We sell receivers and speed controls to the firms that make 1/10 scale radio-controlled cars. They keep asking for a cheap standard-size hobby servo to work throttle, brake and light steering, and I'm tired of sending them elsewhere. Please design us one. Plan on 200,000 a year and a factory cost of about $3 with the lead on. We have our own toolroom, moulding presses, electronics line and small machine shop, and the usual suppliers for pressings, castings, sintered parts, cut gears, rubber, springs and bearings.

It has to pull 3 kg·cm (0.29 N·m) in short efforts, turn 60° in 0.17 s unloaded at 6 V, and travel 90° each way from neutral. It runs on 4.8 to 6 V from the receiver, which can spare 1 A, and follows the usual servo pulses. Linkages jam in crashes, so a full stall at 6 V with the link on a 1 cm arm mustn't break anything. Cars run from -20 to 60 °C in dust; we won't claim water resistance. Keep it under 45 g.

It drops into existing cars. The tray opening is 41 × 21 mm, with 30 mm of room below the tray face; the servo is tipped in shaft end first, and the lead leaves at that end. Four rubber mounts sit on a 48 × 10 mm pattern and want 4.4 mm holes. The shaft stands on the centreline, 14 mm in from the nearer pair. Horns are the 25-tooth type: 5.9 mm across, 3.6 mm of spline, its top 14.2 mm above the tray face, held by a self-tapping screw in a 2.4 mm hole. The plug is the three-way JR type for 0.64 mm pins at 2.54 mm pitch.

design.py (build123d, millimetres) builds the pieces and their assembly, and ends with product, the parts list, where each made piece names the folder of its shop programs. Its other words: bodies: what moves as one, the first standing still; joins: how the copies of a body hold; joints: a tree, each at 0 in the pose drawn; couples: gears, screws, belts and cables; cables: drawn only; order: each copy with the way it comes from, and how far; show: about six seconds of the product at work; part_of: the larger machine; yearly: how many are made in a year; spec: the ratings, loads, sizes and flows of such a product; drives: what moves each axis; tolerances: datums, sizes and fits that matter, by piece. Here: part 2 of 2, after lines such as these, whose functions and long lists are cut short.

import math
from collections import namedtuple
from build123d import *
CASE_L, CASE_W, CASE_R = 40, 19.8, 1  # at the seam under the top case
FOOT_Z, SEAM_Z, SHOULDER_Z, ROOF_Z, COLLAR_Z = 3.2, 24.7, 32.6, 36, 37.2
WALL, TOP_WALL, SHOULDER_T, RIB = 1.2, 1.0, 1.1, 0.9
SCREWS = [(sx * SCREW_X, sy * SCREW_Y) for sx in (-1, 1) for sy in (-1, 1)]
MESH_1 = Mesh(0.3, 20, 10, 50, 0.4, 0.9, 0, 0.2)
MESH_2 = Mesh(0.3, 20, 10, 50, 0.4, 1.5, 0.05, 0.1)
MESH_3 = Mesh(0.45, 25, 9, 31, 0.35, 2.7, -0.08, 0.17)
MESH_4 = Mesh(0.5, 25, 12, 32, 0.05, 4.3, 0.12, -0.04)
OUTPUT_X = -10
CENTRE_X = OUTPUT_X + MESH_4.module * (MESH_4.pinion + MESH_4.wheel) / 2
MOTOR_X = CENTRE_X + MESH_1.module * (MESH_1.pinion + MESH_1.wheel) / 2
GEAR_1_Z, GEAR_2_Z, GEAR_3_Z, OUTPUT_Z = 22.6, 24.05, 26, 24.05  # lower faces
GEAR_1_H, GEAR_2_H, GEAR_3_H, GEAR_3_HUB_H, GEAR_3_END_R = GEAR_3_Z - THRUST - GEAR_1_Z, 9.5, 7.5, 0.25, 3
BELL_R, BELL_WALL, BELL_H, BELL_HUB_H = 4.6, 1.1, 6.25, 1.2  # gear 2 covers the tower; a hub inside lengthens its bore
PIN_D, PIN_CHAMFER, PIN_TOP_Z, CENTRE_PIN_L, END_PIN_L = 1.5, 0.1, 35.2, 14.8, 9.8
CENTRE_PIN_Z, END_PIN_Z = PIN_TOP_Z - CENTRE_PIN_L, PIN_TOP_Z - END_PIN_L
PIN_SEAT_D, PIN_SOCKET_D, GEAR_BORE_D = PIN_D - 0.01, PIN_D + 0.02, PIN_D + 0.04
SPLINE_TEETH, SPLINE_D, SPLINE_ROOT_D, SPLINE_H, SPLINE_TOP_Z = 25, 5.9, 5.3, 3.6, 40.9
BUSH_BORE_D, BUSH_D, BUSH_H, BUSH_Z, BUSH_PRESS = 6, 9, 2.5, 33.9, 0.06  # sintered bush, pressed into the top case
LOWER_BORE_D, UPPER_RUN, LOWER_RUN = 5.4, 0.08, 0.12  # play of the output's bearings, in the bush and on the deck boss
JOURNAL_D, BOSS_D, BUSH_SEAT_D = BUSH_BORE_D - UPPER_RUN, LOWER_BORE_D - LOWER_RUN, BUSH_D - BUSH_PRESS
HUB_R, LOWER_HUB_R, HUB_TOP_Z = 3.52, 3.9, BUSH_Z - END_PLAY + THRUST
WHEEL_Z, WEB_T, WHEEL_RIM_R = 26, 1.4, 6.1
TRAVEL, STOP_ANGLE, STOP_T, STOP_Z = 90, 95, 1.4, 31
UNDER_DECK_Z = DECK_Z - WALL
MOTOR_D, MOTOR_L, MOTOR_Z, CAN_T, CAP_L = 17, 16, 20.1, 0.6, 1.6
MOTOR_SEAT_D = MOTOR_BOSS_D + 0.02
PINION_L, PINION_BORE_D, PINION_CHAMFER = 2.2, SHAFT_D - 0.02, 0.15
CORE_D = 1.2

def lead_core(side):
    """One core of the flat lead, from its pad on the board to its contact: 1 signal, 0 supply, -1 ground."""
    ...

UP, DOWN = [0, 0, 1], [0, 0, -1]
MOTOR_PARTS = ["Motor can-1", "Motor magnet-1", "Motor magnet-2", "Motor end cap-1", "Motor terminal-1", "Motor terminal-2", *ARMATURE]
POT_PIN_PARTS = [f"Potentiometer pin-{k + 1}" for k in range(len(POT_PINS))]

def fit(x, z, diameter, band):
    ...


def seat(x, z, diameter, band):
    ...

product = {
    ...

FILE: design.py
    "joins": [
        ["Motor pinion-1", "Motor rotor-1", "press"],
        ["Potentiometer shaft-1", "Output gear-1", "press"],
        ["Centre pin-1", "Middle case-1", "press"],
        ["End pin-1", "Middle case-1", "press"],
        ["Output bushing-1", "Top case-1", "press"],
        ["Motor can-1", "Middle case-1", "press"],
        ["Control board-1", "Motor terminal-1", "solder"],
        ["Control board-1", "Motor terminal-2", "solder"],
        *[["Control board-1", name, "solder"] for name in POT_PIN_PARTS],
    ],
    "joints": [
        {"name": "output", "type": "hinge", "on": "case", "moves": "output", "at": [OUTPUT_X, 0, HUB_TOP_Z], "axis": UP, "range": [-TRAVEL, TRAVEL]},
        {"name": "third gear", "type": "hinge", "on": "case", "moves": "third gear", "at": [CENTRE_X, 0, GEAR_3_Z + GEAR_3_H / 2], "axis": UP},
        {"name": "second gear", "type": "hinge", "on": "case", "moves": "second gear", "at": [MOTOR_X, 0, GEAR_2_Z + BELL_H], "axis": UP},
        {"name": "first gear", "type": "hinge", "on": "case", "moves": "first gear", "at": [CENTRE_X, 0, GEAR_1_Z + GEAR_1_H / 2], "axis": UP},
        {"name": "rotor", "type": "hinge", "on": "case", "moves": "rotor", "at": [MOTOR_X, 0, MOTOR_Z], "axis": UP},
    ],
    "couples": [
        {"follows": "third gear", "drive": "output", "ratio": -MESH_4.wheel / MESH_4.pinion, "between": ["Third gear-1", "Output gear-1"]},
        {"follows": "second gear", "drive": "third gear", "ratio": -MESH_3.wheel / MESH_3.pinion, "between": ["Second gear-1", "Third gear-1"]},
        {"follows": "first gear", "drive": "second gear", "ratio": -MESH_2.wheel / MESH_2.pinion, "between": ["First gear-1", "Second gear-1"]},
        {"follows": "rotor", "drive": "first gear", "ratio": -MESH_1.wheel / MESH_1.pinion, "between": ["Motor pinion-1", "First gear-1"]},
    ],
    # Stall at 6 V is 0.0022 N m x 230 x 0.73, and 60 degrees take 0.15 s once up to speed. The amplifier learns both stops and keeps 5 degrees off them.
    # A command that moves by over 2 degrees brings full power back; after 15 s of stall the motor must cool first.
    "drives": [{"joint": "output", "by": ["Motor can-1", "Motor rotor-1"], "rated": 0.29, "peak": 0.37, "speed": 399, "brake": False}],
    # Supply: 4.8 to 6 V from the receiver, 0.8 A at stall, by the red and brown cores (26 AWG, 2 A) to J1; U2 makes 3.3 V, 3 mA, from it.
    # Command: pulses of 0.6 to 2.4 ms by the orange core to the controller U1; without pulses the bridge is off.
    # Motor: soldered into the board at M1, on the bridge Q1 to Q4 (4 A), which shorts it to a stop before a reversal.
    # Potentiometer: soldered into the board at RV1, on 3.3 V, its wiper read by U1. This class has no brake, fuse or stop button.
    "cables": [
        {"d": CORE_D, "finish": "#f07a28 plastic", "through": lead_core(1)},
        {"d": CORE_D, "finish": "#c81e14 plastic", "through": lead_core(0)},
        {"d": CORE_D, "finish": "#4a1c12 plastic", "through": lead_core(-1)},
    ],
    # Motor, potentiometer and lead are soldered to the board outside the case, in a jig that holds both pilots; the lead comes with grommet and plug on.
    "order": [
        {"put": ["Middle case-1"]},
        {"group": "drive", "steps": [
            {"put": MOTOR_PARTS},
            {"put": ["Motor pinion-1"], "from": UP, "travel": 6},
            {"put": ["Control board-1"], "from": DOWN, "travel": 6},
            {"put": ["Potentiometer body-1", "Potentiometer shaft-1", *POT_PIN_PARTS], "from": UP, "travel": 25},
        ]},
        {"put": ["@drive"], "from": DOWN, "travel": 32},
        {"put": ["Grommet-1"], "from": DOWN, "travel": 10},
        {"put": ["Bottom cover-1"], "from": DOWN, "travel": 8},
        {"put": ["First gear-1"], "path": [[-0.44, 0, 0], [0, 0, 10]]},
        {"put": ["Centre pin-1", "End pin-1"], "from": UP, "travel": 15},
        {"put": ["Second gear-1"], "from": UP, "travel": 15},
        {"put": ["Output gear-1"], "from": UP, "travel": 15},
        {"put": ["Third gear-1"], "from": UP, "travel": 18},
        {"group": "top", "steps": [
            {"put": ["Top case-1"]},
            {"put": ["Output bushing-1"], "from": DOWN, "travel": 14},
        ]},
        {"put": ["@top"], "from": UP, "travel": 20},
        {"put": [f"Case screw-{k + 1}" for k in range(len(SCREWS))], "from": DOWN, "travel": 35},
        {"put": ["Plug housing-1", "Plug contact-1", "Plug contact-2", "Plug contact-3"], "from": UP, "travel": 15},
    ],
    "show": [
        {"move": {"output": 45}, "seconds": 0.8},
        {"move": {"output": -45}, "seconds": 1.1},
        {"move": {"output": TRAVEL}, "seconds": 1.4},
        {"move": {"output": -TRAVEL}, "seconds": 1.7},
        {"move": {"output": 0}, "seconds": 1},
    ],
    "spec": {
        "grams": 38,
        "volts": 6,
        "watts": 4.8,  # at stall
        "celsius": [-20, 60],
        "loads": [
            {"joint": "output", "newton_metres": 0.37},  # stall at 6 V
            {"on": "Output gear-1", "newtons": 37, "way": [0, 1, 0], "at": [OUTPUT_X, 0, SPLINE_TOP_Z - SPLINE_H / 2]},  # a link at 1 cm
        ],
    },
    # The moulds are tuned until the seats of the gear train stand within 0.06 of their places.
    "tolerances": {
        "Middle case": {"datums": [[0, CASE_W / 2 - WALL / 2, SEAM_Z], [CENTRE_X, 0, CENTRE_PIN_Z + 1]], "features": [
            seat(CENTRE_X, CENTRE_PIN_Z + 1, PIN_SEAT_D, 0.035), seat(MOTOR_X, END_PIN_Z + 1, PIN_SEAT_D, 0.035),
            seat(MOTOR_X, UNDER_DECK_Z, MOTOR_SEAT_D, 0.04), seat(OUTPUT_X, WHEEL_Z, BOSS_D, 0.04)]},
        "Top case": {"datums": [[0, (CASE_W - TOP_WALL) / 2, SEAM_Z], [MOTOR_X, 0, PIN_TOP_Z - 0.5]], "features": [
            seat(MOTOR_X, PIN_TOP_Z - 0.5, PIN_SOCKET_D, 0.035), seat(OUTPUT_X, BUSH_Z + BUSH_H / 2, BUSH_SEAT_D, 0.045)]},
        "First gear": {"features": [fit(0, GEAR_1_H / 2, GEAR_BORE_D, 0.035)]},
        "Second gear": {"features": [fit(0, BELL_H, GEAR_BORE_D, 0.035)]},
        "Third gear": {"features": [fit(0, GEAR_3_H / 2, GEAR_BORE_D, 0.035)]},
        "Output gear": {"features": [fit(0, WHEEL_Z - OUTPUT_Z, LOWER_BORE_D, 0.04), fit(0, BUSH_Z + BUSH_H / 2 - OUTPUT_Z, JOURNAL_D, 0.04)]},
        "Motor pinion": {"features": [{"at": [0, 0, PINION_L / 2], "d": PINION_BORE_D, "size": "H6"}]},
    },
}
